**Hand-over after the visit to the regional water and heating utility**

The utility's pipe workshops weld flanges, bends and branches by hand. They want a welding positioner: a powered turning table that one person tilts by hand. Their framework tender covers about 150 machines a year, and every figure we offer will be checked on delivery.

**Work**
- 300 kg with the table level, 150 kg at any tilt up to upright. The centre of gravity may lie 100 mm off the table face and 100 mm off its axis.
- DN 80 pipe (88.9 mm) of any length runs right through the upright table.
- Flanges up to 400 mm across clear frame and floor when upright.
- Their chucks must fit: 200 mm with three M10 on a 176 mm circle, and 250 mm with three M12 on 224 mm.

**Use**
- Weld travel of 250 mm/min on work from 40 to 300 mm across, in both directions.
- The welder starts and stops it with both hands on the torch. Off-centre work must stay put when he stops or the mains fails.
- Level to upright within two minutes, with at most 150 N of hand force. It holds any angle by itself.
- Welding current of 300 A returns through the machine to a lead with an M10 lug.
- No finger may reach a place where the powered drive can draw it in.

**Place**
- Floor space 650 mm wide and 700 mm deep, everything included. Table face at most 450 mm high when level, mass at most 90 kg.
- 220 V single-phase from an earthed 16 A socket.
- Spatter and grinding dust all day. Any bearing dealer must be able to supply the replacement bearings.

The maker is a small plate and machining shop. It has no casting patterns or press tools and won't make any for this number. One fitter builds each machine, so nothing should need shimming.

**Design reasoning**

## What the load asks of each axis

The table face comes out 128 mm above the tilt axis, so 150 kg sits 228 mm from that axis and up to 100 mm to the side. The worst tilting moment is 1,472 N × √(0.228² + 0.100²) = 366 N·m, at about 66° of tilt. Level, 300 kg asks for less: 2,943 × 0.1 = 294 N·m. With the head's own weight I design for 400 N·m.

Turning the same load upright takes 1,472 × 0.1 = 147 N·m. Weld travel of 250 mm/min means 2.0 rpm on 40 mm work and 0.27 rpm on 300 mm.

## Keeping the middle open

The pipe claims the axis, so everything else goes round it or beside it.

| Choice | Taken | Rejected, and why |
|---|---|---|
| Support | Cradle between two side plates | One-sided arm: the whole load hangs on one overhung bearing |
| Tilt | Screw, nut and forked lever | 60:1 worm box: at 40% efficiency 400/(60 × 0.4) = 16.7 N·m, or 256 N on a 65 mm crank |
| Table bearings | Two taper rollers 32924, preloaded | Ball bearings 6024: internal play, and 180 mm outside leaves 2 mm of wall in a 184 mm boss |
| Table drive | Spur gear, motor hung beside the bore | Motor on the axis closes the bore; a worm wheel needs its height set at assembly |
| Current | Brush on the spindle's flange | Through the rollers: arcing pits them |

The spindle bore is 105 mm. That sets the 120 mm bearing bore; the load doesn't.

The motor hangs parallel to the spindle and swings under the tilt axis. Its brake reaches 273 mm from that axis. With the axis at 277 mm, it passes 4 mm above the floor, through a window in the base plate. The front panel has a 200 mm wide U for the pipe's tail.

## Tilting by hand, and staying there

The nut runs 110 mm below the tilt axis. A lever that starts 45° behind plumb ends 45° before it, so the nut travels 220 mm, or 55 turns of a Tr20 × 4 screw.

- **Thrust:** 400/0.110 = 3.6 kN at mid-travel, about 3 MPa on the bronze nut's flanks.
- **Hand force:** 3,636 N × 9 mm × tan 12.9° = 7.5 N·m at a friction of 0.15, or 115 N at the 65 mm crank.
- **Holding:** the lead angle is 4.05°. The screw locks while friction stays above about 0.07.
- **Side force:** the sloping fork presses the nut up or down with up to 1.8 kN. A 30 mm guide rod takes most of it, at about 50 MPa.
- **Fork:** at the ends of travel each 24 × 10 mm prong sees 1,285 N × 62 mm, or 82 MPa.
- **Left trunnion:** 400,000/2,500 mm³ = 160 MPa in shear at its two keyways. In the bearing the overhung lever adds 3,636 N × 61 mm = 222 N·m, or 145 MPa in bending. Hence 42CrMo4. One key alone would press at 194 MPa; two share it.
- **Left flange bearing:** the overhung lever loads it with 3.64 × 463/402 = 4.2 kN, about 4.4 kN with the weight. A UCFL205 bears about 7.8 kN at rest.
- **Front screw bearing:** another UCFL205 takes the 3.6 kN endwise. That is nearly half its static rating and high for a ball bearing of this size, so it needs a load test and, before release, the maker's thrust limit. If that is lower, a thrust bearing must go in at the shoulder.
- **Rear screw bracket:** a whole bend would stop a flange flat on the upright table at just under 380 mm. A notch 40 mm deep at the top of the bend lets 405 mm pass and leaves 95 mm of its height. Even the full thrust, which belongs to the front bracket, would bend that by 3,636 N × 73 mm/1,013 mm³ = 262 MPa, and S355 yields at 355. At the ends of travel, thrust and side force together stay under 200 MPa.

One pin in each side plate stops the cradle both level and upright. Two clamp collars on the screw are then set to the nut, so the hand's force stays off pins and keys. The front shoulder alone places the screw; the rear journal keeps 2 mm of room.

## Turning it, and not letting it run back

A 180 V, 3,000 rpm DC motor drives through a 180:1 gearhead and module 2 gears of 18 and 120 teeth. The table reaches 3,000/180/6.67 = 2.5 rpm.

The gearhead runs at up to 30 N·m of its rated 40, which gives 30 × 6.67 × 0.95 = 190 N·m at the table. The current limit caps it at 228. At 190 N·m the teeth carry 1.6 kN over 20 mm of common width, about 130 MPa at the root.

Such a gearhead can be driven backwards. A spring-applied brake of 0.5 N·m gives 90 N·m at the gearhead, against the 22 that the load asks. Releasing the pedal opens the motor circuit and shuts the brake.

If the pedal jammed, only the two small rockers and the mains plug would be left to stop the table. A latching stop button on the control plate cuts the 12 V that feed relays and brake, so the motor circuit opens and the brake shuts whatever the pedal does. Turning the button back starts nothing: the board first waits until the pedal has been let go.

A bearing above the pinion relieves the gearhead. Its hood also closes the sides of the mesh to a gap of about 6 mm. Dowels and a pilot fix the gear centres at 138 mm, so nothing is set by hand.

## The table face and the return current

Six slots take bolts on circles from 148 to 280 mm. Six posts hold the table 44 mm above the gear, leaving room for T-heads. That height adds up to 65 N·m to the tilting moment; I accept it so that the skirt stays on when chucks are changed.

Current runs through table, posts, gear and spindle to a copper shoe with a 37 × 19 mm face, pressed by 98 N. A 35 mm² braid leads to an insulated copper bar with a hole for the M10 lug.

## What the main pieces are made of

At 150 a year, laser-cut plate and turned bar need no special tools.

| Pieces | Material | Process |
|---|---|---|
| Base, side plates | S235 | Laser, weld |
| Panels, skirt, covers, control box | DC01 | Laser, then bend or roll where shaped |
| Screw brackets, wings | S355 | Laser, bend; wing flanges milled after welding |
| Lever | S355 | Turned hub, laser-cut forks; broached after welding |
| Trunnions | 42CrMo4 | Turn; preheat for welding |
| Cradle block, table | S235 | Cut, turn, mill |
| Motor bracket | S235 | Milled from angle |
| Spindle, screw, sleeve, rod, posts | C45 | Turn |
| Gears | C45 | Turn, hob |
| Nut; slide blocks | Phosphor bronze; cast iron | Mill |
| Brush holder; shoe | Phenolic laminate; copper | Mill |

Milling the wings after welding removes the distortion, so the head fits without shims. Bearings, gear motor, handwheel, switches and pedal are bought.

## Cords, assembly and service

The mains cord and pedal lead enter low on the right, through grommets and strain reliefs. The motor cord rises to the tilt axis in a free loop and is clipped under the block.

1. Weld the frame; pass the trunnions out through the side plates and fit their bearings.
2. Build the spindle into its block, set the preload and bolt the head into the wings.
3. Fit stop pins, control box and panels.
4. Fit the drive as one unit, then brush, gear, hood, table and skirt.
5. Wire through the window behind the control plate.
6. Fit lever and screw last, then set the collars.

The flange bearings and the nut have grease nipples. The panel screws that lie under the screw brackets come out through holes in them.

## Against the brief

| Target | Verdict |
|---|---|
| 300 kg level, 150 kg tilted | Not shown yet: the stresses above hold by calculation, but the front screw bearing's thrust is high, and the left trunnion's weld, which carries the full 400 N·m, must still be sized; then to be tested |
| DN 80 pipe right through, upright | Met: 105 mm bore for 88.9 mm pipe |
| 400 mm flange, upright | Met if centred within 2.5 mm: 405 mm clears the notch in the rear screw bracket, even flat on the table; the floor is 77 mm away |
| Both chucks | Met: 176 and 224 mm lie within the slots' 148 to 280, and M12 fits their 13 mm width |
| 0.27 to 2.0 rpm, both ways | Top met at 2.5; smooth running at the low end to be tested |
| Hands-free; load stays put | Met: pedal, and a brake of 90 N·m against 22 |
| 150 N, two minutes | Met: 115 N; 83 s at 40 turns a minute |
| Holds any angle | Met at rest: greased bronze on steel has a friction of about 0.1, and 0.07 is enough; vibration to be tested, and if the screw creeps, it needs a brake |
| 300 A return | Not shown: the braid carries 300/35 = 8.6 A/mm². The utility must name the duty cycle; then to be tested for heating, with a thicker braid if it runs hot |
| No drawing-in point | Missed: a finger put up under the skirt can ride on the slow gear into the gap at the hood's leg, which narrows from 12 to 6 mm. The posts pass the hood at 2.5 mm, and a finger gets there from below, through a slot or through the bore. A fixed guard on the cradle must close the whole room under the skirt from below, and a shield that turns with the table must close slots and bore off from the hood; their fit round brush and T-heads and a way out for dust are still to be worked out |
| 650 × 700 mm | Missed as drawn: 558 × 704, because the pedal lies too far out. Its place must move close to the front panel, which gives 558 × 611 |
| 450 mm high, 90 kg | Height met: 405 mm. Mass open: 81 kg estimated, which leaves 9 kg for the missing guard, shield, insulation and feet |
| 220 V supply | Met: 260 W behind a 1.6 A fuse, on a 16 A socket |
| Spatter and dust | Covers and seals fitted; life to be tested |
| Bearings from any dealer | Met: UCFL205, 32924 and 6805 are all standard sizes |
| No shimming | Met: milled seats, dowels, ring nut and collars |

**Weak spot I accept**
- Short of upright, a long pipe tail strikes the front panel or the floor. Such pipe goes in with the table upright.

**Weak spots I don't accept**
- The floor under the brake must be kept clear, and 4 mm is little above grit. The base needs feet; the height limit leaves 45 mm for them.
- The spindle bearings aren't insulated, so the return lead belongs on the bar, never on the frame. Nothing prevents that mistake yet: insulation between table and frame, at bearings and pinion alike, must be worked out before release.
- The slow table gear and the posts can be touched from under the skirt, and the posts and hood through the table's slots and bore.

The model below still lacks the guard, the shield, the insulation and the feet, and its pedal lies too far out. I hold back its release until all that is put right.

design.py (build123d, millimetres) builds the pieces and their assembly, and ends with product, the parts list, where each made piece names the folder of its shop programs. Its other words: bodies: what moves as one, the first standing still; joins: how the copies of a body hold; joints: a tree, each at 0 in the pose drawn; holds_by: the pair that keeps a setting, or hand, or load; stops: copies that meet at the end of a range; loops: pins that close a linkage; couples: gears, screws, belts and cables; followers: pushed along until they touch; springs: their two ends; cables: drawn only; order: each copy with the way it comes from, and how far; show: about six seconds of the product at work; carries: the load of its use; yearly: how many are made in a year; spec: the ratings, loads, sizes and flows of such a product; turn: leaves its place by turning; drives: what moves each axis; tools: tool points with their payload. Part 1 of 3:

FILE: design.py
"""Through-hole welding positioner for 300 kg level and 150 kg tilted: a table that a DC motor turns and a handwheel tilts."""

import math

from build123d import *


def sin(degrees):
    return math.sin(math.radians(degrees))


def cos(degrees):
    return math.cos(math.radians(degrees))


def tan(degrees):
    return math.tan(math.radians(degrees))


def polar(radius, degrees):
    return radius * cos(degrees), radius * sin(degrees)


def swung(x, y, degrees):
    return x * cos(degrees) - y * sin(degrees), x * sin(degrees) + y * cos(degrees)


def mirrored(x, *rest):
    return [(-x, *rest), (x, *rest)]


UP = (Align.CENTER, Align.CENTER, Align.MIN)
DOWN = (Align.CENTER, Align.CENTER, Align.MAX)
PITCH = {3: 0.5, 4: 0.7, 5: 0.8, 6: 1, 8: 1.25, 10: 1.5, 12: 1.75}  # ISO coarse threads
CLEAR = {3: 3.4, 4: 4.5, 5: 5.5, 6: 6.6, 8: 9, 10: 11, 12: 13.5}  # ISO 273 clearance holes
ROOT_R, CENTRE_DEPTH = 0.5, 4  # at turned shoulders; centre holes of 60 degrees
SINK = {6: 13.5, 8: 18}  # countersinks for ISO 10642 heads
REAM_STOCK = 0.2  # a reamed hole is drilled so much smaller

# Axes
PIVOT_Y, PIVOT_Z = 193, 277
TILT_RANGE = 90
TABLE_ANGLE = -3

# Frame; places on the side plates are (y, z)
HALF_WIDTH = 185
WALL_T = 10
INSIDE = HALF_WIDTH - WALL_T
BASE_T, BASE_FRONT, BASE_REAR = 5, -3, 396
TAB_W, TAB_L, TAB_R, ANCHOR_D, ANCHOR_IN = 43, 30, 10, 12, 13
BASE_WINDOW = (140, 270)
KNEE_Z, TOP_Z, SLOPE = 213, 291, 35
SHOULDER_Y = (TOP_Z - KNEE_Z) * tan(SLOPE)
BACK_Y, HEEL_Z, TOE_SLOPE = 300, 82, 56
TOE_Z = HEEL_Z - (BASE_REAR - BACK_Y) / tan(TOE_SLOPE)
HUMP = [(122, TOP_Z, 40), (198, 323, 55), (BACK_Y, 277, 55)]  # corners and their radii
SHAFT_HOLE = 44
SPARE_HOLES = [(37, 184), (262, 186), (31, 19), (336, 19)]  # M6
TIE_HOLE = (72, 235)
STOP_OFFSET = 51
STOP_D, STOP_L, STOP_THREAD = 22, 37, 20
STOP_AT = (PIVOT_Y - STOP_OFFSET, PIVOT_Z - STOP_OFFSET)

# Panels
PANEL_T, PANEL_R, PANEL_HALF, PANEL_FOOT = 2, 2, INSIDE - 0.5, BASE_T + 0.5
PANEL_TOP_Y, U_R, U_Z = 86, 100, 175
PANEL_NOTCH = (3, 10)  # in the lower corners, over the welds of the base
GROMMET_X, CORD_Z, LEAD_Z, GROMMET_HOLE = 150, 45, 25, 12
REAR_TOP_Z, REAR_TOE_L, REAR_CUT_R = 208, 110, 178
MOTOR_NOTCH_W, MOTOR_NOTCH_L, MOTOR_NOTCH_R = 144, 62, 12
LUG_T, LUG_W, LUG_H, LUG_HOLE, LUG_R = 6, 20, 18, 9, 5
LUG_IN, TOE_LUG = PANEL_T + LUG_HOLE, 91
FRONT_LUGS = [(LUG_IN, 23, -90), (LUG_IN, 200, -90), (74, TOP_Z - LUG_IN, 180)]  # hole, and the lug's turn about it
REAR_LUGS = [(BACK_Y - LUG_IN, 195, 90), (BACK_Y - LUG_IN, 94, 90),
             (BACK_Y + TOE_LUG * sin(TOE_SLOPE) - LUG_IN * cos(TOE_SLOPE), HEEL_Z - TOE_LUG * cos(TOE_SLOPE) - LUG_IN * sin(TOE_SLOPE), 90 + TOE_SLOPE)]
PANEL_SCREWS = [(y, z) for y, z, _ in FRONT_LUGS + REAR_LUGS]

# Oval flange bearing UCFL205
UCFL_L, UCFL_W, UCFL_BOLTS, UCFL_HOLE, UCFL_FLANGE, UCFL_HUB, UCFL_MID = 130, 68, 99, 16, 14, 27, 16
JOURNAL_D, UCFL_SEAT, UCFL_OUTER_W, UCFL_RING_D, UCFL_RING_FROM, UCFL_RING_TO = 25, 52, 17, 33.7, 1.7, 35.8
JOURNAL_FIT = JOURNAL_D - 0.01  # h7

# Tilt drive
SCREW_X, LEVER_DROP = -262, 110
SCREW_Z, STROKE = PIVOT_Z - LEVER_DROP, 2 * LEVER_DROP
NUT_Y = PIVOT_Y + LEVER_DROP
BRACKET_T, BRACKET_R, BRACKET_H, BRACKET_OUT, BRACKET_CORNER = 8, 15, 135, 118, 12
BRACKET_LEG, BRACKET_HOLE, BRACKET_ROWS, BRACKET_SPAN = 122, 46, (80, 108), 90
BRACKET_Y = -16
REAR_BRACKET_Y = 360
BRACKET_AXIS = -HALF_WIDTH - SCREW_X
BRACKET_SCREWS = [(y + way * row, SCREW_Z + side * BRACKET_SPAN / 2) for y, way in ((BRACKET_Y, 1), (REAR_BRACKET_Y, -1)) for row in BRACKET_ROWS for side in (-1, 1)]
ACCESS_D = 15  # the panels' screws come out through the brackets
FLANGE_NOTCH = (46, 40, 6)  # length on the leg, depth and corners: a 400 mm flange on the upright table passes the rear bracket's bend
FRONT_ACCESS = (FRONT_LUGS[1][0] - BRACKET_Y, FRONT_LUGS[1][1] - SCREW_Z)
REAR_ACCESS = [(REAR_BRACKET_Y - y, SCREW_Z - z) for y, z, _ in REAR_LUGS[:2]]
SCREW_D, LEAD, SCREW_CORE, FLANK, SCREW_ROOT = 20, 4, 15.5, 15, 1.33  # ISO 2904 Tr20 x 4
SCREW_NOSE, SHOULDER_BAR, SCREW_PLAIN, SCREW_RELIEF, RELIEF_D, TAIL_D, SCREW_TAIL = 69, 30, 40, 8, 15.2, 15, 40
SLEEVE_HEAD, SLEEVE_L, CROSS_PIN, CROSS_PIN_L = 14, 50, 5, 28  # the rear journal is a sleeve, so that the nut can go on
SLEEVE_ROOM = 2  # before the rear bearing: the front shoulder alone places the screw
SCREW_Y, SLEEVE_Y = BRACKET_Y - UCFL_RING_FROM, REAR_BRACKET_Y + UCFL_RING_FROM - SLEEVE_ROOM - SLEEVE_HEAD  # the front shoulder, and the thread's end
SCREW_L = SLEEVE_Y - SCREW_Y
SCREW_GROOVE = (NUT_Y - SCREW_Y + LEAD / 2) % LEAD  # where the thread's groove passes the keyway's side
COLLAR_D, COLLAR_L, COLLAR_SLIT, COLLAR_SEAT = 40, 15, 1.5, (15, 3)  # two clamp collars on the thread end the nut's travel
ROD_D, ROD_PLAY, ROD_DROP, ROD_STUD, ROD_THREAD = 30, 0.05, UCFL_BOLTS / 2, 40, 22  # guides the nut; its studs are the bearings' lower bolts
ROD_Y, ROD_L = BRACKET_Y + BRACKET_T, REAR_BRACKET_Y - BRACKET_Y - 2 * BRACKET_T
NUT_TOP, NUT_H, NUT_W, NUT_L, NUT_PIN, NUT_PIN_L = 18, 90, 47.4, 44, 13.95, 12
NUT_BORE, NUT_MAJOR, NUT_ROOT, NUT_CHAMFER = 16, 20.5, 1.43, 2.5  # 0.1 of play along the screw, the mean of 7H / 7e
NUT_GUIDE = ROD_D + ROD_PLAY  # bored to suit the rod, which keeps the bright bar's size
NUT_NIPPLE, NIPPLE_THREAD, GREASE_WAY = 26, 8, 5  # one nipple feeds thread and guide
ROOF_EDGES, ROOF_T, ROOF_R, ROOF_Z, ROOF_TAB, ROOF_CORNER = (-11, 22), 2, 2, 22.5, 40, 8  # keeps spatter off the screw; wider on the table's side
SLIDE_W, SLIDE_L, SLIDE_T, SLIDE_LIP, SLIDE_LIP_W, SLIDE_BORE = 21.9, 30, 12, 2, 32, 14
FORK_T, FORK_GAP, FORK_R, FORK_ANGLE = 10, 52, 26, 45
FORK_L, FORK_HALF, FORK_FLARE, FORK_SLOT, FORK_ROOT, FORK_ROOT_R, FORK_TIP = 180, 35, (60, 90), 22, 84, 10, 8
HUB_D, HUB_SPIGOT, HUB_END, HUB_SEAM = 50, 40, 1, 2.5  # the forks are welded in two bevelled seams
HUB_IN = HALF_WIDTH + UCFL_RING_TO
HUB_MID = -SCREW_X - HUB_IN
HUB_L = HUB_MID + FORK_GAP / 2 + FORK_T + HUB_END
KEY_W, KEY_H, KEY_SHAFT, KEY_HUB, LEVER_KEY_L, WHEEL_KEY_L = 8, 7, 4, 3.3, 63, 25  # DIN 6885 A
WHEEL_D, WHEEL_RIM, WHEEL_HUB_D, WHEEL_HUB_L, WHEEL_RIM_Z, WHEEL_SPOKE, WHEEL_SET_Z, WHEEL_SINK = 150, 17, 44, 37, 36, 174, 12, 1.5
WHEEL_Y = BRACKET_Y - UCFL_RING_TO
WHEEL_KEY_Z = 17  # from the hub's back
HANDLE_R, HANDLE_Z, HANDLE_L, HANDLE_D, HANDLE_FOOT = 65, 47, 86, 21, 7
HANDLE_PIN, HANDLE_PIN_L = 8, 66

# Cradle; heights are from the tilt axis
BLOCK_W, BLOCK_D, BLOCK_LOW, BLOCK_TOP = 240, 188, -29, 10
BOSS_D, BOSS_TOP, REBATE, REBATE_D = 184, 19, 8.5, 18
WING_T, WING_R, WING_IN, WING_OUT, WING_LOW, WING_CUT_R = 6, 8, 69, 138, -30, 95
WING_STOCK, WING_PLAY, WING_SEAT_TO, WING_SEAT_R, WING_LEAD_IN = 0.5, 0.03, 131, 7, 1  # the flanges are milled to the block after welding
WING_TOP, WING_HALF = BLOCK_TOP + WING_T, BLOCK_D / 2 - WING_STOCK + WING_T
WING_SCREWS, WING_SCREW_Z = (81, 109), -12
WING_BOLTS, WING_DOWEL_X, WING_DOWEL, DOWEL_L = [(80, -66), (80, 66)], 108, 8, 20  # these carry the head
CORD_CLIPS, CLIP_THREAD = [(112, 35), (112, 65)], 10  # under the block
CHEEK_T, CHEEK_PAD = 12, 62
CHEEK_OUT, CHEEK_LOW = WING_OUT + CHEEK_T, STOP_D / 2 - STOP_OFFSET
TRUNNION_SPIGOT, TRUNNION_COLLAR = 15.9, 32
TRUNNION_SHOULDER = HALF_WIDTH + UCFL_RING_FROM - CHEEK_OUT
RIGHT_TRUNNION_L, LEFT_TRUNNION_L = HUB_IN - CHEEK_OUT, HUB_IN + HUB_L - CHEEK_OUT
LEVER_KEY_AT = -SCREW_X - CHEEK_OUT

# Spindle in two taper roller bearings 32924
TAPER_BORE, TAPER_D, TAPER_T, TAPER_CUP, TAPER_ROLLERS = 120, 165, 29, 23, 38
CONE_SEAT, CUP_SEAT = TAPER_BORE + 0.03, TAPER_D - 0.05  # m6 and P7
TAPER_ANGLE, TAPER_LEAN, TAPER_APEX, TAPER_ROLLER_AT = 13.1, 12.15, -318.5, 339.7
SHOULDER_D, SHOULDER_LOW, SHOULDER_TOP, NILOS_T = 156, -9, -3, 0.5
SPINDLE_BORE, ABUTMENT_D, FLANGE_D, FLANGE_LOW, FLANGE_TOP, PILOT_D, PILOT_H = 105, 140, 184, 28, 50, 130, 5
SPINDLE_SHOULDER, RING_TOP = SHOULDER_TOP + TAPER_T + NILOS_T, SHOULDER_LOW - TAPER_T - NILOS_T
SPINDLE_END, SPINDLE_PITCH, SPINDLE_RELIEF, SPINDLE_RELIEF_W, SPINDLE_RELIEF_D = -49, 2, -37, 4, 117  # M120 x 2
RING_D, RING_T, RING_HOLES, RING_HOLE_D, RING_PCD = 146, 10, 4, 5, 134

# Rotation drive
MODULE, GEAR_TEETH, PINION_TEETH, BACKLASH, GEAR_T = 2, 120, 18, 0.1, 22
GEAR_TOP, CENTRES = FLANGE_TOP + GEAR_T, MODULE * (GEAR_TEETH + PINION_TEETH) / 2
GEAR_SCREW_R, GEAR_SCREW_ANGLE = 78, 44
PINION_LOW, PINION_HUB_D, PINION_HUB_L, PINION_T, PINION_NECK_D, PINION_NECK_L = 36, 30, 12, 22, 28, 6
STEADY_BORE, STEADY_D, STEADY_T = 25, 37, 7  # bearing 6805 on top of the pinion takes most of the teeth's load off the gearhead
STEADY_Z = PINION_LOW + PINION_HUB_L + PINION_T + PINION_NECK_L
PINION_L = STEADY_Z + STEADY_T - PINION_LOW
MOTOR_FACE, MOTOR_OFFSET, GEARBOX_W, GEARBOX_L, MOTOR_D, MOTOR_L, BRAKE_D, BRAKE_L = 27, 20, 104, 72, 90, 135, 46, 25
MOTOR_SHAFT, MOTOR_SHAFT_L, MOTOR_PILOT, MOTOR_PCD, MOTOR_THREAD, MOTOR_OUTLET, MOTOR_EARTH_Z = 15, 42, 34, 120, 16, 92, 60
MOTOR_KEY, MOTOR_KEY_L, MOTOR_KEY_SHAFT, MOTOR_KEY_HUB, MOTOR_KEY_Z = 5, 25, 3, 2.3, 27  # DIN 6885 A
MOTOR_RPM, GEARBOX_RATIO, SPUR_EFFICIENCY = 3000, 180, 0.95  # the table turns at 2.5 rpm at most
RUNNING_TORQUE, LIMIT_TORQUE = 30, 36  # N m at the gearhead, at 0.7 A and at the board's limit of 0.8 A; the gearhead bears 40
MOTOR_BOLTS = [(x, y + MOTOR_OFFSET) for x, y in (polar(MOTOR_PCD / 2, 45 + 90 * k) for k in range(4))]  # about the shaft
MOUNT_W, MOUNT_T, MOUNT_LEG_T, MOUNT_LAND, MOUNT_END, MOUNT_PILOT = 136, 8, 9, 1.5, 210, 34.03  # milled from angle 130 x 65 x 10
MOUNT_TOP = MOTOR_FACE + MOUNT_T
MOUNT_SCREWS, MOUNT_DOWELS, DOWEL_D = [*mirrored(59, -20), *mirrored(59, -3)], mirrored(40, -12), 6  # beside the gearhead, so that the drive comes off whole
HOOD_W, HOOD_R, HOOD_FRONT, HOOD_LEG, HOOD_GAP, HOOD_TOP, HOOD_LIP, HOOD_SEAT = 88, 160, 116.5, 126, 44, 87, 33, STEADY_D - 0.02  # carries the pinion's bearing
HOOD_SCREWS, HOOD_SINK, HOOD_DOWELS, HOOD_DOWEL_L, HOOD_DOWEL_HOLE = mirrored(35, 135), (11, 9), mirrored(31, 148), 16, 10
HOOD_RECESS = 1  # over the bearing's inner ring
COVER_D, COVER_BORE, COVER_T = MODULE * (GEAR_TEETH + 2), 136, 1.5  # keeps spatter off the teeth; the room under the slots stays open below

# Table
TABLE_D, TABLE_T, TABLE_TOP, TABLE_BORE = 325, 12, 128, 106
TABLE_LOW = TABLE_TOP - TABLE_T
SLOTS, SLOT_W, SLOT_FROM, SLOT_TO = 6, 13, 74, 140  # T-head bolts DIN 186, M10 and M12, go in from above and are held by their square necks
RINGS, RING_DEPTH, BORE_CHAMFER = (60, 80, 100, 120, 140), 0.6, 1.5
POST_R, POST_ANGLE, POST_D = 104, 14, 20
POST_L, POST_SEAT, POST_SEAT_L, POST_SPIGOT, POST_SPIGOT_L, POST_BORE = TABLE_LOW - GEAR_TOP, 14, 3.5, 13.9, 3, 8.5
SKIRT_BORE, SKIRT_T, SKIRT_H, SKIRT_SEAM = TABLE_D + 0.5, 1.5, 91, 103
SKIRT_SCREWS, SKIRT_SCREW_Z, SKIRT_THREAD = [58 + 90 * k for k in range(4)], TABLE_TOP - TABLE_T / 2, 10

# Welding current return; the brush's sizes run along its radius
BRUSH_ANGLE, BRUSH_Z, GUIDE_Z = -19, (FLANGE_LOW + FLANGE_TOP) / 2, 27
HOLDER_IN, HOLDER_OUT, HOLDER_W, HOLDER_TOP, HOLDER_FEET, HOLDER_FOOT_T, HOLDER_SPAN = 116, 148, 47, 48, 88, 5.5, 68
HOLDER_SCREW_R = (HOLDER_IN + HOLDER_OUT) / 2 - 3
HOLDER_SCREWS = [swung(HOLDER_SCREW_R, side * HOLDER_SPAN / 2, BRUSH_ANGLE) for side in (-1, 1)]
NOSE_IN, NOSE_TOP, POCKET_BACK, POCKET_R, POCKET_PLAY = 98, 33, 140, 5, 0.1  # the shoe slides in a square pocket
SHOE_FRONT, SHOE_BACK, SHOE_W, SHOE_FACE, SHOE_LOW, SHOE_THREAD = 88, 133, 37, 19, 21.5, 13  # its face lies in the middle of the flange's rim
SHOE_TOP, SHOE_CHIN = BRUSH_Z + SHOE_FACE / 2, BRUSH_Z - SHOE_FACE / 2
SHOE_STUD, SHOE_GROOVE_W, SHOE_GROOVE_Z = (108, 0), 18, 36  # the braid's lug lies in a groove
GUIDE_D, GUIDE_L, GUIDE_BORE = 8, 20, 8.2  # keeps the shoe in, and lets it wear by 5
SPRING_Y, SPRING_FROM, SPRING_TO, SPRING_POCKET = 10, 121, 143, 13  # two springs, 98 N in all, on the face's middle
SPRING_D, SPRING_WIRE, SPRING_COILS, SPRING_FREE, SPRING_L = 12, 1.4, 8, 34, SPRING_TO - SPRING_FROM
BAR_X, BAR_W, BAR_T, BAR_LOW, BAR_TOP, BAR_SCREWS, BAR_LEAD_Z, BAR_LEAD_D = 57, 20, 4, -72, 43, (3, -14), -58, 10.5
BAR_STUD_Z, PAD_T, PAD_W, PAD_LOW, PAD_TOP = 33, 3, 22, -26, 14
BUSH_D, BUSH_RIM_D, BUSH_RIM_T, BUSH_BORE, BUSH_L = 8.9, 14, 2, 6.2, 3.5

# Controls; places are (y, z)
PLATE_AT, PLATE_W, PLATE_H, PLATE_T = (154, 90), 222, 114, 2
PLATE_SCREWS = [(y, z) for y in (50, 258) for z in (40, 140)]
LAMP_AT, FUSE_AT, POWER_AT, DIRECTION_AT, KNOB_AT = (58, 112), (105, 108), (143, 108), (186, 108), (229, 110)
LAMP_HOLE, FUSE_HOLE, POT_HOLE, POT_TAB, POT_TAB_HOLE, ROCKER_CUT = 8.2, 12.2, 7.3, 7.8, 3, (22, 28.7)
DIAL_TICKS, DIAL_SWEEP, DIAL_R = 11, 300, (12, 15)
SMALL_SCREWS = [(160, 84), (239, 84)]
BUTTON_AT, BUTTON_HOLE, BUTTON_L, BUTTON_TAB, BUTTON_TRAVEL = (190, 62), 16.2, 34, 4, 5  # the stop button
WINDOW_AT, WINDOW_W, WINDOW_H, WINDOW_R = (151, 84), 198, 92, 15  # the board and all terminals are reached through it
BOX_T, BOX_R, BOX_X, BOX_Y, BOX_Z, BOX_FLANGE, BOX_GAP, BOX_SEAM = 1.2, 1.2, 110, (44, 252), (12, 133), 17, 0.6, 0.2
BOX_SCREWS = [(90, 142), (210, 142), (260.5, 60), (260.5, 110)]
MOTOR_CORD_AT = (140, 60)  # (x, y) on the box's top
EARTH_POINTS = [(60, 54), (60, 84), (60, 114)]  # on the box's floor: one each for the cord, the control plate and the motor
CORD_BUSH, LEAD_BUSH = (14, 12.6), (8, 7.3)  # holes with two flats
BOARD_W, BOARD_H, BOARD_T, BOARD_AT, BOARD_EDGE, STANDOFF_L = 170, 88, 1.6, (68, 40), 5, 8
BOARD_HOLES = [(x, y) for x in (BOARD_EDGE, BOARD_W - BOARD_EDGE) for y in (BOARD_EDGE, BOARD_H - BOARD_EDGE)] + [(93, BOARD_H - BOARD_EDGE)]  # the fifth is beside the motor's plug
STANDOFFS = [(BOARD_AT[0] + x, BOARD_AT[1] + y) for x, y in BOARD_HOLES]
MAINS_PLUG, MOTOR_PLUG, POWER_PITCH = (16, 8), (103, 82), 7.92  # pin 1 on the board
POT_PLUG, PEDAL_PLUG, ROCKER_PLUG, BRAKE_PLUG, SIGNAL_PITCH = (158, 36), (152, 8), (140, 81), (152, 81), 2.5
BUTTON_PLUG = (96, 14)
PEDAL_AT, PEDAL_ANGLE, PEDAL_W, PEDAL_L, PEDAL_H, PEDAL_NOSE, PEDAL_FLAT, PEDAL_SWING = (35, -221), 30, 60, 100, 33, 17, 28, 3
PEDAL_PIN = (38, 20)
PLUG_AT = (-26, 30)


def seat(origin, z, x=None):
    """A place at origin whose z axis points along z."""
    return Plane(origin=origin, x_dir=x, z_dir=z).location


def rounded(corners):
    """A polygon from (x, y) or (x, y, radius) corners."""
    with BuildSketch(mode=Mode.PRIVATE) as outline:
        add(Face(Wire.make_polygon([c[:2] for c in corners])))
        for x, y, radius in (c for c in corners if len(c) == 3):
            fillet(outline.vertices().sort_by_distance((x, y, 0))[0], radius)
    face = outline.sketch.face()
    return face if face.normal_at().Z > 0 else -face


def bent(path, thickness, radius):
    """The section of a bent sheet that lies to the right of path."""
    points = [Vector(*p) for p in path]
    ways = [(b - a).normalized() for a, b in zip(points, points[1:])]
    outer, inner = [], []
    for k, point in enumerate(points):
        before, after = ways[max(k - 1, 0)], ways[min(k, len(ways) - 1)]
        behind = point + (before + after).rotate(Axis.Z, -90) * (thickness / (1 + before.dot(after)))
        turn = before.cross(after).Z
        radii = [(), ()] if abs(turn) < 1e-9 else [(radius + thickness,), (radius,)][::1 if turn < 0 else -1]
        outer.append((point.X, point.Y, *radii[0]))
        inner.append((behind.X, behind.Y, *radii[1]))
    return rounded(outer + inner[::-1])


def turned(profile):
    """The solid that (radius, z) corners sweep about z."""
    return Solid.revolve(Plane.XZ * rounded(profile), 360, Axis.Z)


def tap_drill_depth(size, depth):
    return depth + 3 * PITCH[size]


def tapped(size, depth):
    """A blind tapped hole down from z = 0, with the rest of its drilled hole."""
    core, floor = (size - PITCH[size]) / 2, tap_drill_depth(size, depth)
    return turned([(0, 0), (size / 2, 0), (size / 2, -depth), (core, -depth), (core, -floor), (0, -floor - core / tan(59))])


def reamed(size, depth):
    """A blind reamed hole down from z = 0, with the rest of its drilled hole."""
    core = (size - REAM_STOCK) / 2
    return turned([(0, 0), (size / 2, 0), (size / 2, -depth), (core, -depth), (core, -depth - 1), (0, -depth - 1 - core / tan(59))])


def sunk(size, depth):
    """A countersunk clearance hole down from z = 0."""
    return turned([(0, 0), (SINK[size] / 2, 0), (CLEAR[size] / 2, (CLEAR[size] - SINK[size]) / 2), (CLEAR[size] / 2, -depth), (0, -depth)])


def centre_hole(z):
    return turned([(0, z), (CENTRE_DEPTH * tan(30), z), (0, z - CENTRE_DEPTH)])


def keyway(length, width, depth):
    """A closed keyway along x, down from z = 0."""
    with BuildSketch(mode=Mode.PRIVATE) as outline:
        SlotOverall(length, width)
    return Solid.extrude(outline.sketch.face(), (0, 0, -depth))


def teeth(count):
    """The outline of a spur gear with 20 degree involute teeth, one of them on +x."""
    pitch = MODULE * count / 2
    base, root, tip, foot = pitch * cos(20), pitch - 1.25 * MODULE, pitch + MODULE, 0.3 * MODULE
    involute = lambda r: math.degrees(math.sqrt(max(r / base, 1) ** 2 - 1) - math.acos(min(base / r, 1)))
    half = lambda r: math.degrees((math.pi * MODULE / 2 - BACKLASH) / (2 * pitch)) + involute(pitch) - involute(r)
    radii = [root + foot + (tip - root - foot) * k / 5 for k in range(6)]
    spread = math.degrees(foot / root)
    edges = []
    for middle in (360 * k / count for k in range(count)):
        for side in (-1, 1):
            flank = [polar(r, middle + side * half(r)) for r in radii]
            blend = [polar(root, middle + side * (half(radii[0]) + spread)), polar(root + 0.3 * foot, middle + side * (half(radii[0]) + 0.3 * spread)), flank[0]]
            edges += [Edge.make_three_point_arc(*blend), Edge.make_spline([Vector(*p) for p in flank])]
        edges.append(Edge.make_line(polar(tip, middle - half(tip)), polar(tip, middle + half(tip))))
        edges.append(Edge.make_line(polar(root, middle + half(radii[0]) + spread), polar(root, middle + 360 / count - half(radii[0]) - spread)))
    face = Face(Wire.combine(edges)[0])
    return face if face.normal_at().Z > 0 else -face


def thread_turn(root_r, open_r, root_w):
    """One turn of a trapezoidal thread's groove; its middle starts on +x at z = 0."""
    mouth = root_w / 2 + abs(open_r - root_r) * tan(FLANK)
    section = Face(Wire.make_polygon([(root_r, 0, -root_w / 2), (open_r, 0, -mouth), (open_r, 0, mouth), (root_r, 0, root_w / 2)]))
    return Solid.sweep(section, Wire([Edge.make_helix(LEAD, LEAD, root_r)]), is_frenet=True)


# Frame


def make_base_plate():
    front = [(HALF_WIDTH - TAB_W, BASE_FRONT, TAB_R), (HALF_WIDTH - TAB_W, BASE_FRONT - TAB_L, TAB_R), (HALF_WIDTH, BASE_FRONT - TAB_L, TAB_R)]
    right = front + [(x, BASE_FRONT + BASE_REAR - y, r) for x, y, r in front[::-1]]
    with BuildPart() as plate:
        with BuildSketch():
            add(rounded(right + [(-x, y, r) for x, y, r in right[::-1]]))
            with Locations((0, PIVOT_Y)):  # a pipe in the bore passes down to the floor
                RectangleRounded(*BASE_WINDOW, 15, mode=Mode.SUBTRACT)
            for y in (BASE_FRONT - TAB_L + ANCHOR_IN, BASE_REAR + TAB_L - ANCHOR_IN):
                with Locations(*mirrored(HALF_WIDTH - TAB_W / 2, y)):
                    Circle(ANCHOR_D / 2, mode=Mode.SUBTRACT)
        extrude(amount=BASE_T)
    return plate.part


def side_outline(window):
    with BuildSketch(mode=Mode.PRIVATE) as outline:
        add(rounded([(0, BASE_T), (BASE_REAR, BASE_T), (BASE_REAR, TOE_Z), (BACK_Y, HEEL_Z), *HUMP[::-1], (SHOULDER_Y, TOP_Z), (0, KNEE_Z)]))
        with Locations((PIVOT_Y, PIVOT_Z)):
            Circle(SHAFT_HOLE / 2, mode=Mode.SUBTRACT)
        if window:
            with Locations(WINDOW_AT):
                RectangleRounded(WINDOW_W, WINDOW_H, WINDOW_R, mode=Mode.SUBTRACT)
    return outline.sketch


BEARING_SCREWS = [(PIVOT_Y + side * UCFL_BOLTS / 2, PIVOT_Z) for side in (-1, 1)]
LEFT_TAPS = {12: BEARING_SCREWS, 8: BRACKET_SCREWS, 6: SPARE_HOLES}
RIGHT_TAPS = {12: BEARING_SCREWS, 6: SPARE_HOLES, 5: PLATE_SCREWS, 4: BOX_SCREWS}


def side_plate(taps, outer_z, window):
    with BuildPart() as plate:
        extrude(side_outline(window), amount=WALL_T)
        for size, places in taps.items():
            with Locations(*places):
                Hole(size / 2)
        with Locations(STOP_AT):
            Hole(CLEAR[10] / 2)
        with Locations(*[seat((y, z, outer_z), (0, 0, outer_z - WALL_T / 2)) for y, z in (*PANEL_SCREWS, TIE_HOLE)]):
            add(sunk(6, WALL_T), mode=Mode.SUBTRACT)
    return plate.part


def make_left_side_plate():
    return side_plate(LEFT_TAPS, 0, window=False)


def make_right_side_plate():
    return side_plate(RIGHT_TAPS, WALL_T, window=True)


FRONT_PATH = [(0, PANEL_FOOT), (0, KNEE_Z), (SHOULDER_Y, TOP_Z), (PANEL_TOP_Y, TOP_Z)]
REAR_PATH = [(BACK_Y, REAR_TOP_Z), (BACK_Y, HEEL_Z), (BACK_Y + REAR_TOE_L * sin(TOE_SLOPE), HEEL_Z - REAR_TOE_L * cos(TOE_SLOPE))]


def make_front_panel():
    with BuildPart() as panel:
        with BuildSketch(Plane.YZ):
            add(bent(FRONT_PATH, PANEL_T, PANEL_R))
        extrude(amount=PANEL_HALF, both=True)
        with BuildSketch(Plane.XZ):  # a pipe's tail and the motor swing into the U
            with Locations((0, U_Z + TOP_Z / 2)):
                SlotCenterToCenter(TOP_Z, 2 * U_R, rotation=90)
            with Locations((GROMMET_X, CORD_Z), (GROMMET_X, LEAD_Z)):
                Circle(GROMMET_HOLE / 2)
            with Locations(*mirrored(PANEL_HALF, PANEL_FOOT)):
                Rectangle(2 * PANEL_NOTCH[0], 2 * PANEL_NOTCH[1])
        extrude(amount=-PIVOT_Y, mode=Mode.SUBTRACT)
    return panel.part


def make_rear_panel():
    toe = Plane((0, BACK_Y, HEEL_Z), x_dir=(1, 0, 0), z_dir=(0, cos(TOE_SLOPE), sin(TOE_SLOPE)))
    with BuildPart() as panel:
        with BuildSketch(Plane.YZ):
            add(bent(REAR_PATH, PANEL_T, PANEL_R))
        extrude(amount=PANEL_HALF, both=True)
        with BuildSketch(Plane.XZ.offset(-BACK_Y)):  # room for the upright table
            with Locations((0, PIVOT_Z)):
                Circle(REAR_CUT_R)
        extrude(amount=PANEL_T, mode=Mode.SUBTRACT)
        with BuildSketch(toe):  # the motor swings through here
            RectangleRounded(MOTOR_NOTCH_W, 2 * MOTOR_NOTCH_L, MOTOR_NOTCH_R)
        extrude(amount=MOTOR_NOTCH_L, both=True, mode=Mode.SUBTRACT)
    return panel.part


def lug_outline():
    return rounded([(-LUG_W / 2, -LUG_HOLE), (LUG_W / 2, -LUG_HOLE), (LUG_W / 2, LUG_H - LUG_HOLE, LUG_R), (-LUG_W / 2, LUG_H - LUG_HOLE, LUG_R)])


def make_panel_lug():
    with BuildPart() as lug:
        extrude(lug_outline(), amount=LUG_T)
        Hole(3)
    return lug.part


def make_stop_pin():
    with BuildPart() as pin:
        Cylinder(STOP_D / 2, STOP_L, align=DOWN)
        chamfer(pin.edges().filter_by(GeomType.CIRCLE), 0.5)
        add(tapped(10, STOP_THREAD), mode=Mode.SUBTRACT)
    return pin.part


# Tilt drive

BRACKET_PATH = [(0, BRACKET_LEG), (0, 0), (-BRACKET_OUT, 0)]


def screw_bracket(access):
    with BuildPart() as bracket:
        with BuildSketch():
            add(bent(BRACKET_PATH, BRACKET_T, BRACKET_R))
        extrude(amount=BRACKET_H / 2, both=True)
        fillet(bracket.edges().filter_by(Axis.Y).group_by(Axis.X)[0] + bracket.edges().filter_by(Axis.X).group_by(Axis.Y)[-1], BRACKET_CORNER)
        with BuildSketch(Plane.XZ):
            with Locations((-BRACKET_AXIS, 0)):
                Circle(BRACKET_HOLE / 2)
                with GridLocations(0, UCFL_BOLTS, 1, 2):
                    Circle(CLEAR[12] / 2)
        extrude(amount=-BRACKET_T, mode=Mode.SUBTRACT)
        with BuildSketch(Plane.YZ):
            with Locations(*[(row, side * BRACKET_SPAN / 2) for row in BRACKET_ROWS for side in (-1, 1)]):
                Circle(CLEAR[8] / 2)
            with Locations(*access):
                Circle(ACCESS_D / 2)
        extrude(amount=-2 * BRACKET_T, mode=Mode.SUBTRACT)
    return bracket.part


def make_front_screw_bracket():
    return screw_bracket([FRONT_ACCESS])


def make_rear_screw_bracket():
    """It is built in upside down, so the notch is at its lower end here."""
    length, depth, corner = FLANGE_NOTCH
    with BuildPart() as notch:
        Box(2 * (BRACKET_R + BRACKET_T), 2 * length, 2 * depth)
        fillet(notch.edges().group_by(Axis.Z)[-1], corner)
    with BuildPart() as bracket:
        add(screw_bracket(REAR_ACCESS))
        with Locations((0, 0, -BRACKET_H / 2)):
            add(notch.part, mode=Mode.SUBTRACT)
    return bracket.part


WHEEL_KEY_AT = SCREW_Y - WHEEL_Y + WHEEL_KEY_Z  # before the screw's shoulder


def make_tilt_screw():
    r, bar, journal, tail, start, end = SCREW_D / 2, SHOULDER_BAR / 2, JOURNAL_FIT / 2, TAIL_D / 2 - 0.01, SCREW_PLAIN + SCREW_RELIEF, SCREW_L + SCREW_TAIL
    groove = thread_turn(SCREW_CORE / 2, r + 0.5, SCREW_ROOT)
    with BuildPart() as screw:
        add(turned([(0, -SCREW_NOSE), (journal - 1, -SCREW_NOSE), (journal, 1 - SCREW_NOSE), (journal, 0, ROOT_R), (bar - 0.5, 0), (bar, 0.5), (bar, SCREW_PLAIN), (RELIEF_D / 2, SCREW_PLAIN),
                    (RELIEF_D / 2, start), (r, start), (r, SCREW_L), (tail, SCREW_L), (tail, end - 1), (tail - 1, end), (0, end)]))
        add(centre_hole(end), mode=Mode.SUBTRACT)
        add(centre_hole(SCREW_NOSE), rotation=(180, 0, 0), mode=Mode.SUBTRACT)
        with Locations(*[(0, 0, SCREW_GROOVE + LEAD * k) for k in range(math.floor((start - SCREW_GROOVE) / LEAD - 0.5), math.ceil((SCREW_L - SCREW_GROOVE) / LEAD + 0.5))]):
            add(groove, mode=Mode.SUBTRACT)
        with Locations(seat((journal, 0, -WHEEL_KEY_AT), (1, 0, 0), (0, 0, 1))):
            add(keyway(WHEEL_KEY_L, KEY_W, KEY_SHAFT), mode=Mode.SUBTRACT)
        with Locations(seat((0, 0, SCREW_L + SLEEVE_HEAD / 2), (1, 0, 0))):
            Hole(CROSS_PIN / 2)
    return screw.part


def make_screw_sleeve():
    bar, journal, bore = SHOULDER_BAR / 2, JOURNAL_FIT / 2, TAIL_D / 2
    with BuildPart() as sleeve:
        add(turned([(bore + 0.5, 0), (bar - 0.5, 0), (bar, 0.5), (bar, SLEEVE_HEAD), (journal, SLEEVE_HEAD, ROOT_R), (journal, SLEEVE_L - 1), (journal - 1, SLEEVE_L), (bore, SLEEVE_L), (bore, 0.5)]))
        with Locations(seat((0, 0, SLEEVE_HEAD / 2), (1, 0, 0))):
            Hole(CROSS_PIN / 2)
    return sleeve.part


def make_guide_rod():
    r = ROD_D / 2
    front = [(0, -ROD_STUD), (5, -ROD_STUD), (6, 1 - ROD_STUD), (6, 0, ROOT_R), (r - 1, 0), (r, 1)]
    with BuildPart() as rod:  # bright bar, h9
        add(turned(front + [(corner[0], ROD_L - corner[1], *corner[2:]) for corner in front[::-1]]))
    return rod.part


def make_tilt_nut():
    groove = thread_turn(NUT_MAJOR / 2, NUT_BORE / 2 - 0.5, NUT_ROOT)
    end, tip, pin = NUT_L / 2, NUT_W / 2 + NUT_PIN_L, NUT_PIN / 2
    bore = lambda r, lead_in: turned([(0, -end), (r + lead_in, -end), (r, lead_in - end), (r, end - lead_in), (r + lead_in, end), (0, end)])
    with BuildPart() as nut:
        with Locations((NUT_TOP - NUT_H / 2, 0, 0)):
            Box(NUT_H, NUT_W, NUT_L)
        add(turned([(0, -tip), (pin - 0.5, -tip), (pin, 0.5 - tip), (pin, tip - 0.5), (pin - 0.5, tip), (0, tip)]), rotation=(90, 0, 0))
        add(bore(NUT_BORE / 2, NUT_CHAMFER), mode=Mode.SUBTRACT)
        with Locations((-ROD_DROP, 0, 0)):
            add(bore(NUT_GUIDE / 2, 1), mode=Mode.SUBTRACT)
        with Locations(*[(0, 0, LEAD * k) for k in range(-7, 7)]):
            add(groove, mode=Mode.SUBTRACT)
        with Locations(seat((-NUT_NIPPLE, 0, -end), (0, 0, -1))):
            add(tapped(6, NIPPLE_THREAD), mode=Mode.SUBTRACT)
            Cylinder(GREASE_WAY / 2, end - 0.5, align=DOWN, mode=Mode.SUBTRACT)
        with Locations(seat((0, 0, 0), (-1, 0, 0))):  # drilled from below, across the guide's bore
            Cylinder(GREASE_WAY / 2, NUT_H, align=UP, mode=Mode.SUBTRACT)
    return nut.part


ROOF_PATH = [(ROD_L, ROOF_TAB), (ROD_L, 0), (0, 0), (0, ROOF_TAB)]
ROOF_HOLE_Z = UCFL_BOLTS / 2 - ROOF_Z


def make_screw_roof():
    with BuildPart() as roof:  # hangs on the bearings' upper bolts, between the fork's plates
        with BuildSketch(Plane.YZ.offset(ROOF_EDGES[0])):
            add(bent(ROOF_PATH, ROOF_T, ROOF_R))
        extrude(amount=ROOF_EDGES[1] - ROOF_EDGES[0])
        fillet(roof.edges().filter_by(Axis.Y).group_by(Axis.Z)[-1], ROOF_CORNER)
        with Locations(seat((0, 0, ROOF_HOLE_Z), (0, 1, 0))):
            Hole(CLEAR[12] / 2)
    return roof.part


def make_slide_block():
    with BuildPart() as block:
        Box(SLIDE_L, SLIDE_LIP_W, SLIDE_LIP, align=UP)  # the lip lies between nut and fork
        Box(SLIDE_L, SLIDE_W, SLIDE_T, align=UP)
        Hole(SLIDE_BORE / 2)
    return block.part


def fork_outline(stock=0.0):
    slot = FORK_SLOT / 2 - stock
    with BuildSketch(mode=Mode.PRIVATE) as outline:
        half = [(0, FORK_R), (FORK_FLARE[0], FORK_R, FORK_HALF), (FORK_FLARE[1], FORK_HALF, FORK_HALF), (FORK_L, FORK_HALF, FORK_TIP), (FORK_L, slot), (FORK_ROOT + stock, slot, FORK_ROOT_R)]
        add(rounded(half + [(c[0], -c[1], *c[2:]) for c in half[::-1]]))
        Circle(FORK_R)
        Circle(HUB_SPIGOT / 2 + 0.15, mode=Mode.SUBTRACT)
    return outline.sketch


def make_fork_plate():
    with BuildPart() as plate:
        extrude(fork_outline(), amount=FORK_T)
    return plate.part


def make_lever_hub():
    r, spigot, bore, low, high = HUB_D / 2, HUB_SPIGOT / 2, JOURNAL_D / 2, HUB_MID - FORK_GAP / 2, HUB_MID + FORK_GAP / 2
    with BuildPart() as hub:
        add(turned([(bore + 0.5, 0), (spigot - 0.5, 0), (spigot, 0.5), (spigot, low), (r - HUB_SEAM, low), (r, low + HUB_SEAM), (r, high - HUB_SEAM), (r - HUB_SEAM, high),
                    (spigot, high), (spigot, HUB_L - 0.5), (spigot - 0.5, HUB_L), (bore + 0.5, HUB_L), (bore, HUB_L - 0.5), (bore, 0.5)]))
        Box(2 * (bore + KEY_HUB), KEY_W, HUB_L, align=UP, mode=Mode.SUBTRACT)  # two keys share the load
        with Locations(seat((0, 0, HUB_MID), (1, 0, 0)), seat((0, 0, HUB_MID), (0, -1, 0))):  # M8 set screws
            Cylinder(4, HUB_D, align=UP, mode=Mode.SUBTRACT)
    return hub.part


# Cradle


def trunnion(length):
    spigot, collar, journal = TRUNNION_SPIGOT / 2, TRUNNION_COLLAR / 2, JOURNAL_FIT / 2
    return turned([(0, -CHEEK_T), (spigot - 0.5, -CHEEK_T), (spigot, 0.5 - CHEEK_T), (spigot, 0), (collar, 0), (collar, TRUNNION_SHOULDER - 0.5), (collar - 0.5, TRUNNION_SHOULDER),
                   (journal, TRUNNION_SHOULDER, ROOT_R), (journal, length - 1), (journal - 1, length), (0, length)])


def make_right_trunnion():
    with BuildPart() as shaft:
        add(trunnion(RIGHT_TRUNNION_L))
    return shaft.part


def make_left_trunnion():
    with BuildPart() as shaft:
        add(trunnion(LEFT_TRUNNION_L))
        add(centre_hole(LEFT_TRUNNION_L), mode=Mode.SUBTRACT)
        with Locations(*[seat((side * JOURNAL_FIT / 2, 0, LEVER_KEY_AT), (side, 0, 0), (0, 0, 1)) for side in (-1, 1)]):
            add(keyway(LEVER_KEY_L, KEY_W, KEY_SHAFT), mode=Mode.SUBTRACT)
    return shaft.part


def make_cheek():
    right = [(CHEEK_PAD, CHEEK_LOW, 6), (WING_HALF - 12, WING_LOW, 6), (WING_HALF, WING_LOW), (WING_HALF, WING_TOP, WING_R + WING_T)]  # the underside meets the stop pin
    with BuildPart() as cheek:
        extrude(rounded(right + [(-c[0], *c[1:]) for c in right[::-1]]), amount=CHEEK_T)
        Hole(TRUNNION_SPIGOT / 2 + 0.15)
    return cheek.part


WING_PATH = [(-WING_HALF, WING_LOW), (-WING_HALF, WING_TOP), (WING_HALF, WING_TOP), (WING_HALF, WING_LOW)]


def wing_seat(more=0.0):
    """What the cutter takes from the flanges, seen from below."""
    with BuildSketch(mode=Mode.PRIVATE) as outline:
        RectangleRounded(2 * (WING_SEAT_TO + more), BLOCK_D + 2 * (WING_PLAY + more), WING_SEAT_R + more)
    return outline.sketch.face()


def wing(taps):
    with BuildPart() as channel:
        with BuildSketch(Plane.YZ.offset(WING_IN)):
            add(bent(WING_PATH, WING_T, WING_R))
        extrude(amount=WING_OUT - WING_IN)
        Hole(WING_CUT_R)
        extrude(Pos(0, 0, WING_LOW) * wing_seat(), amount=BLOCK_TOP - WING_R - WING_LOW, mode=Mode.SUBTRACT)
        extrude(Pos(0, 0, WING_LOW) * wing_seat(WING_LEAD_IN), amount=WING_LEAD_IN, taper=45, mode=Mode.SUBTRACT)
        with Locations(*[seat((x, side * WING_HALF, WING_SCREW_Z), (0, side, 0)) for x in WING_SCREWS for side in (-1, 1)]):
            add(sunk(6, WING_T), mode=Mode.SUBTRACT)
        with Locations(*WING_BOLTS):
            Hole(CLEAR[8] / 2)
        with Locations((WING_DOWEL_X, 0)):
            Hole(WING_DOWEL / 2 + 0.01)
        for place in taps:  # M5
            with Locations((*place, WING_TOP)):
                Hole(2.5, WING_T + 1)
    return channel.part


def make_left_wing():
    return wing([])


def make_right_wing():
    return wing(HOLDER_SCREWS)


# Tapped holes in the block's front (-1) and rear (1) faces: size, thread depth, places (x, z)
WING_TAPS = (6, 13, [place for x in WING_SCREWS for place in mirrored(x, WING_SCREW_Z)])
REBATE_Z = BLOCK_TOP - REBATE + REBATE_D / 2
BLOCK_TAPS = {-1: [WING_TAPS, (6, 14, [(BAR_X, z) for z in BAR_SCREWS])], 1: [WING_TAPS, (8, 15, MOUNT_SCREWS)]}
BLOCK_BOLTS, BLOCK_THREAD, MOUNT_DOWEL_HOLE = [(side * x, y) for side in (-1, 1) for x, y in WING_BOLTS], 17, DOWEL_L - MOUNT_LEG_T + 1


def make_cradle_block():
    r, shoulder = CUP_SEAT / 2, SHOULDER_D / 2
    with BuildPart() as block:
        with Locations((0, 0, BLOCK_LOW)):
            Box(BLOCK_W, BLOCK_D, BLOCK_TOP - BLOCK_LOW, align=UP)
            Cylinder(BOSS_D / 2, BOSS_TOP - BLOCK_LOW, align=UP)
        add(turned([(0, BLOCK_LOW), (r + 1, BLOCK_LOW), (r, BLOCK_LOW + 1), (r, SHOULDER_LOW, ROOT_R), (shoulder, SHOULDER_LOW), (shoulder, SHOULDER_TOP), (r, SHOULDER_TOP, ROOT_R),
                    (r, BOSS_TOP - 1), (r + 1, BOSS_TOP), (0, BOSS_TOP)]), mode=Mode.SUBTRACT)
        for side, taps in BLOCK_TAPS.items():
            with BuildSketch(Plane.XZ.offset(-side * BLOCK_D / 2)):  # room for the wings' bends
                with Locations(*mirrored(BLOCK_W / 2, REBATE_Z)):
                    SlotCenterToCenter(BLOCK_W - 2 * WING_IN, REBATE_D)
            extrude(amount=REBATE, both=True, mode=Mode.SUBTRACT)
            for size, depth, places in taps:
                with Locations(*[seat((x, side * BLOCK_D / 2, z), (0, side, 0)) for x, z in places]):
                    add(tapped(size, depth), mode=Mode.SUBTRACT)
        with Locations(*[seat((x, BLOCK_D / 2, z), (0, 1, 0)) for x, z in MOUNT_DOWELS]):
            add(reamed(DOWEL_D, MOUNT_DOWEL_HOLE), mode=Mode.SUBTRACT)
        with Locations(*[(x, y, BLOCK_TOP) for x, y in BLOCK_BOLTS]):
            add(tapped(8, BLOCK_THREAD), mode=Mode.SUBTRACT)
        with Locations(*mirrored(WING_DOWEL_X, 0)):
            Hole(WING_DOWEL / 2)
        with Locations(*[seat((x, y, BLOCK_LOW), (0, 0, -1)) for x, y in CORD_CLIPS]):
            add(tapped(4, CLIP_THREAD), mode=Mode.SUBTRACT)
    return block.part


MOUNT_L, MOUNT_H = MOUNT_END - BLOCK_D / 2, MOUNT_TOP - BLOCK_LOW


def on_shelf(places):
    """Places (x, y) of the cradle, in the motor bracket's coordinates."""
    return [(x, y - BLOCK_D / 2) for x, y in places]


def on_leg(places):
    """Places (x, z) of the cradle, likewise."""
    return [(x, 0, MOUNT_TOP - z) for x, z in places]


MOUNT_AXIS, = on_shelf([(0, CENTRES)])
MOUNT_BOLTS = on_shelf([(x, CENTRES + y) for x, y in MOTOR_BOLTS])


def make_motor_bracket():
    """It lies on its top; the origin is on the outer corner."""
    land = MOUNT_LEG_T + MOUNT_LAND
    with BuildPart() as bracket:
        with BuildSketch(Plane.YZ):
            add(rounded([(0, 0), (MOUNT_L, 0), (MOUNT_L, MOUNT_T), (land, MOUNT_T), (land, MOUNT_LEG_T), (MOUNT_LEG_T, MOUNT_LEG_T), (MOUNT_LEG_T, MOUNT_H), (0, MOUNT_H)]))
        extrude(amount=MOUNT_W / 2, both=True)
        fillet(bracket.edges().filter_by(Axis.Z).group_by(Axis.Y)[-1], BRACKET_CORNER)
        with Locations((*MOUNT_AXIS, MOUNT_T)):
            CounterSinkHole(MOUNT_PILOT / 2, MOUNT_PILOT / 2 + 0.5, counter_sink_angle=90)
        for size, places in ((CLEAR[8], MOUNT_BOLTS), (6, on_shelf(HOOD_SCREWS)), (DOWEL_D, on_shelf(HOOD_DOWELS))):
            with Locations(*places):
                Hole(size / 2)
        for size, places in ((CLEAR[8], MOUNT_SCREWS), (DOWEL_D + 0.02, MOUNT_DOWELS)):
            with Locations(*[seat(place, (0, 1, 0)) for place in on_leg(places)]):
                Hole(size / 2)
    return bracket.part


def make_pinion():
    bore, neck, journal, shoulder = MOTOR_SHAFT / 2, PINION_NECK_D / 2, STEADY_BORE / 2 - 0.005, STEADY_Z - PINION_LOW
    with BuildPart() as pinion:
        add(turned([(0, 0), (PINION_HUB_D / 2, 0), (PINION_HUB_D / 2, PINION_HUB_L), (neck, PINION_HUB_L), (neck, shoulder), (journal, shoulder, 0.25), (journal, PINION_L - 0.5),
                    (journal - 0.5, PINION_L), (0, PINION_L)]))
        extrude(Pos(0, 0, PINION_HUB_L) * teeth(PINION_TEETH), amount=PINION_T)
        add(turned([(0, 0), (bore + 0.5, 0), (bore, 0.5), (bore, PINION_L), (0, PINION_L)]), mode=Mode.SUBTRACT)
        Box(bore + MOTOR_KEY_HUB, MOTOR_KEY, PINION_L, align=(Align.MIN, Align.CENTER, Align.MIN), mode=Mode.SUBTRACT)
        with Locations(seat((0, 0, PINION_HUB_L / 2), (0, 1, 0))):  # M6 set screw
            Cylinder(3, PINION_HUB_D, align=UP, mode=Mode.SUBTRACT)
    return pinion.part


def hood_outline():
    with BuildSketch(mode=Mode.PRIVATE) as outline:
        with Locations((0, HOOD_FRONT)):
            Rectangle(HOOD_W, HOOD_R, align=(Align.CENTER, Align.MIN))
        Circle(HOOD_R, mode=Mode.INTERSECT)
    return outline.sketch

def make_pinion_hood():
    r, floor = HOOD_SEAT / 2, STEADY_Z + STEADY_T
    with BuildPart() as hood:  # a bridge inside the skirt; its legs shut the mesh in at both sides
        extrude(Pos(0, 0, MOUNT_TOP) * hood_outline(), amount=HOOD_TOP - MOUNT_TOP)
        with Locations((0, 0, STEADY_Z)):
            Box(HOOD_W, 2 * HOOD_LEG, HOOD_TOP, align=DOWN, mode=Mode.SUBTRACT)
            Box(HOOD_GAP, 2 * HOOD_R, HOOD_TOP, align=DOWN, mode=Mode.SUBTRACT)
        with Locations((0, CENTRES, 0)):
            add(turned([(0, STEADY_Z), (r + 0.5, STEADY_Z), (r, STEADY_Z + 0.5), (r, floor), (HOOD_LIP / 2, floor), (HOOD_LIP / 2, floor + HOOD_RECESS), (0, floor + HOOD_RECESS)]), mode=Mode.SUBTRACT)
        with Locations(*[(x, y, HOOD_TOP) for x, y in HOOD_SCREWS]):
            CounterBoreHole(CLEAR[6] / 2, HOOD_SINK[0] / 2, HOOD_SINK[1])
        with Locations(*[seat((x, y, MOUNT_TOP), (0, 0, -1)) for x, y in HOOD_DOWELS]):
            add(reamed(DOWEL_D + 0.02, HOOD_DOWEL_HOLE), mode=Mode.SUBTRACT)
    return hood.part


# Spindle and table

GEAR_SCREWS = [polar(GEAR_SCREW_R, GEAR_SCREW_ANGLE + 60 * k) for k in range(6)]
POSTS = [polar(POST_R, POST_ANGLE + 360 / SLOTS * k) for k in range(SLOTS)]
PILOT_FIT, PILOT_RECESS = PILOT_D - 0.05, PILOT_H + 1


def make_spindle():
    r, bore, pilot, top, flange = TAPER_BORE / 2, SPINDLE_BORE / 2, PILOT_FIT / 2, FLANGE_TOP + PILOT_H, FLANGE_D / 2
    relief, seat_from = SPINDLE_RELIEF_D / 2, SPINDLE_RELIEF + SPINDLE_RELIEF_W
    with BuildPart() as spindle:  # the brush runs on the flange's rim
        add(turned([(bore, SPINDLE_END), (r - 1.5, SPINDLE_END), (r, SPINDLE_END + 1.5), (r, SPINDLE_RELIEF), (relief, SPINDLE_RELIEF), (relief, seat_from), (CONE_SEAT / 2 - 0.5, seat_from),
                    (CONE_SEAT / 2, seat_from + 0.5), (CONE_SEAT / 2, SPINDLE_SHOULDER, ROOT_R), (ABUTMENT_D / 2, SPINDLE_SHOULDER), (ABUTMENT_D / 2, FLANGE_LOW), (flange, FLANGE_LOW), (flange, FLANGE_TOP - 0.5), (flange - 0.5, FLANGE_TOP),
                    (pilot, FLANGE_TOP), (pilot, top - 1), (pilot - 1, top), (bore + 1, top), (bore, top - 1)]))
        with Locations(*GEAR_SCREWS):
            Hole(4)
    return spindle.part


RING_PIN_HOLES = [polar(RING_PCD / 2, 45 + 360 / RING_HOLES * k) for k in range(RING_HOLES)]  # for a pin spanner


def make_ring_nut():
    r, bore = RING_D / 2, TAPER_BORE / 2
    with BuildPart() as nut:
        add(turned([(bore, 0), (r - 0.5, 0), (r, 0.5), (r, RING_T), (bore, RING_T)]))
        with Locations(*RING_PIN_HOLES):
            Hole(RING_HOLE_D / 2)
        with Locations(seat((0, 0, RING_T / 2), (1, 0, 0))):  # M5 set screw
            Cylinder(2.5, RING_D, align=UP, mode=Mode.SUBTRACT)
    return nut.part


def make_table_gear():
    pilot, bore = PILOT_D / 2, TABLE_BORE / 2
    with BuildPart() as gear:
        extrude(teeth(GEAR_TEETH), amount=GEAR_T)
        add(turned([(0, 0), (pilot + 1, 0), (pilot, 1), (pilot, PILOT_RECESS, ROOT_R), (bore, PILOT_RECESS), (bore, GEAR_T), (0, GEAR_T)]), mode=Mode.SUBTRACT)
        with Locations(*GEAR_SCREWS):
            Hole(CLEAR[8] / 2)
        with Locations(*[(x, y, GEAR_T) for x, y in POSTS]):
            CounterBoreHole(4, POST_SEAT / 2, POST_SEAT_L)
    return gear.part


def make_gear_cover():
    with BuildPart() as cover:
        with BuildSketch():
            Circle(COVER_D / 2)
            Circle(COVER_BORE / 2, mode=Mode.SUBTRACT)
            with Locations(*POSTS):  # the posts stand on the bare gear
                Circle(POST_D / 2 + 0.5, mode=Mode.SUBTRACT)
            with Locations(*GEAR_SCREWS):
                Circle(CLEAR[8] / 2, mode=Mode.SUBTRACT)
        extrude(amount=COVER_T)
    return cover.part


def make_table_post():
    r, spigot = POST_D / 2, POST_SPIGOT / 2
    with BuildPart() as post:  # the posts leave room for the bolts' heads under the slots
        add(turned([(0, -POST_SPIGOT_L), (spigot - 0.5, -POST_SPIGOT_L), (spigot, 0.5 - POST_SPIGOT_L), (spigot, 0), (r, 0), (r, POST_L - 0.5), (r - 0.5, POST_L), (0, POST_L)]))
        Hole(POST_BORE / 2)
    return post.part


def make_table():
    r, bore, flank = TABLE_D / 2, TABLE_BORE / 2, RING_DEPTH
    grooves = [corner for ring in RINGS[::-1] for corner in ((ring + flank, TABLE_T), (ring, TABLE_T - RING_DEPTH), (ring - flank, TABLE_T))]  # centring rings
    with BuildPart() as table:
        add(turned([(bore, 0), (r, 0), (r, TABLE_T - 0.5), (r - 0.5, TABLE_T), *grooves, (bore + BORE_CHAMFER, TABLE_T), (bore, TABLE_T - BORE_CHAMFER)]))
        with BuildSketch():
            with PolarLocations((SLOT_FROM + SLOT_TO) / 2, SLOTS):
                SlotCenterToCenter(SLOT_TO - SLOT_FROM, SLOT_W)
        extrude(amount=TABLE_T, mode=Mode.SUBTRACT)
        with Locations(*[(x, y, TABLE_T) for x, y in POSTS]):
            add(sunk(8, TABLE_T), mode=Mode.SUBTRACT)
        with Locations(*[seat((*polar(r, angle), TABLE_T / 2), (*polar(1, angle), 0)) for angle in SKIRT_SCREWS]):
            add(tapped(5, SKIRT_THREAD), mode=Mode.SUBTRACT)
    return table.part


def make_skirt():
    with BuildPart() as skirt:  # rolled, with a welded seam
        Cylinder(SKIRT_BORE / 2 + SKIRT_T, SKIRT_H, align=DOWN)
        Hole(SKIRT_BORE / 2)
        with Locations(*[seat((0, 0, SKIRT_SCREW_Z - TABLE_TOP), (*polar(1, angle), 0)) for angle in SKIRT_SCREWS]):
            Cylinder(CLEAR[5] / 2, TABLE_D, align=UP, mode=Mode.SUBTRACT)
    return skirt.part


# Welding current return


FROM_INSIDE = (Align.MIN, Align.CENTER, Align.MIN)
POCKET_W, POCKET_FLOOR = SHOE_W + 2 * POCKET_PLAY, SHOE_LOW - POCKET_PLAY / 2


def make_brush_holder():
    with BuildPart() as holder:
        with Locations((HOLDER_IN, 0, WING_TOP)):
            Box(HOLDER_OUT - HOLDER_IN, HOLDER_FEET, HOLDER_FOOT_T, align=FROM_INSIDE)
            Box(HOLDER_OUT - HOLDER_IN, HOLDER_W, HOLDER_TOP - WING_TOP, align=FROM_INSIDE)
        with Locations((NOSE_IN, 0, WING_TOP)):
            Box(HOLDER_IN - NOSE_IN, HOLDER_W, NOSE_TOP - WING_TOP, align=FROM_INSIDE)
        fillet(holder.edges().filter_by(Axis.Z).filter_by(lambda e: abs(e.center().X - HOLDER_IN) < 0.1 and abs(e.center().Y) < HOLDER_W / 2 + 0.1).group_by(Axis.Z)[0], POCKET_R)
        with BuildSketch(Plane.XY.offset(POCKET_FLOOR)):
            RectangleRounded(2 * POCKET_BACK, POCKET_W, POCKET_R)
        extrude(amount=HOLDER_TOP, mode=Mode.SUBTRACT)
        with Locations((HOLDER_SCREW_R, 0, 0)), GridLocations(0, HOLDER_SPAN, 1, 2):
            Hole(CLEAR[5] / 2)
        with Locations(seat((HOLDER_OUT, 0, GUIDE_Z), (1, 0, 0))):
            Hole(GUIDE_BORE / 2, HOLDER_OUT - POCKET_BACK)
        with Locations(*[seat((SPRING_TO, side * SPRING_Y, BRUSH_Z), (-1, 0, 0)) for side in (-1, 1)]):
            Cylinder(SPRING_POCKET / 2, SPRING_L, align=UP, mode=Mode.SUBTRACT)
    return holder.part
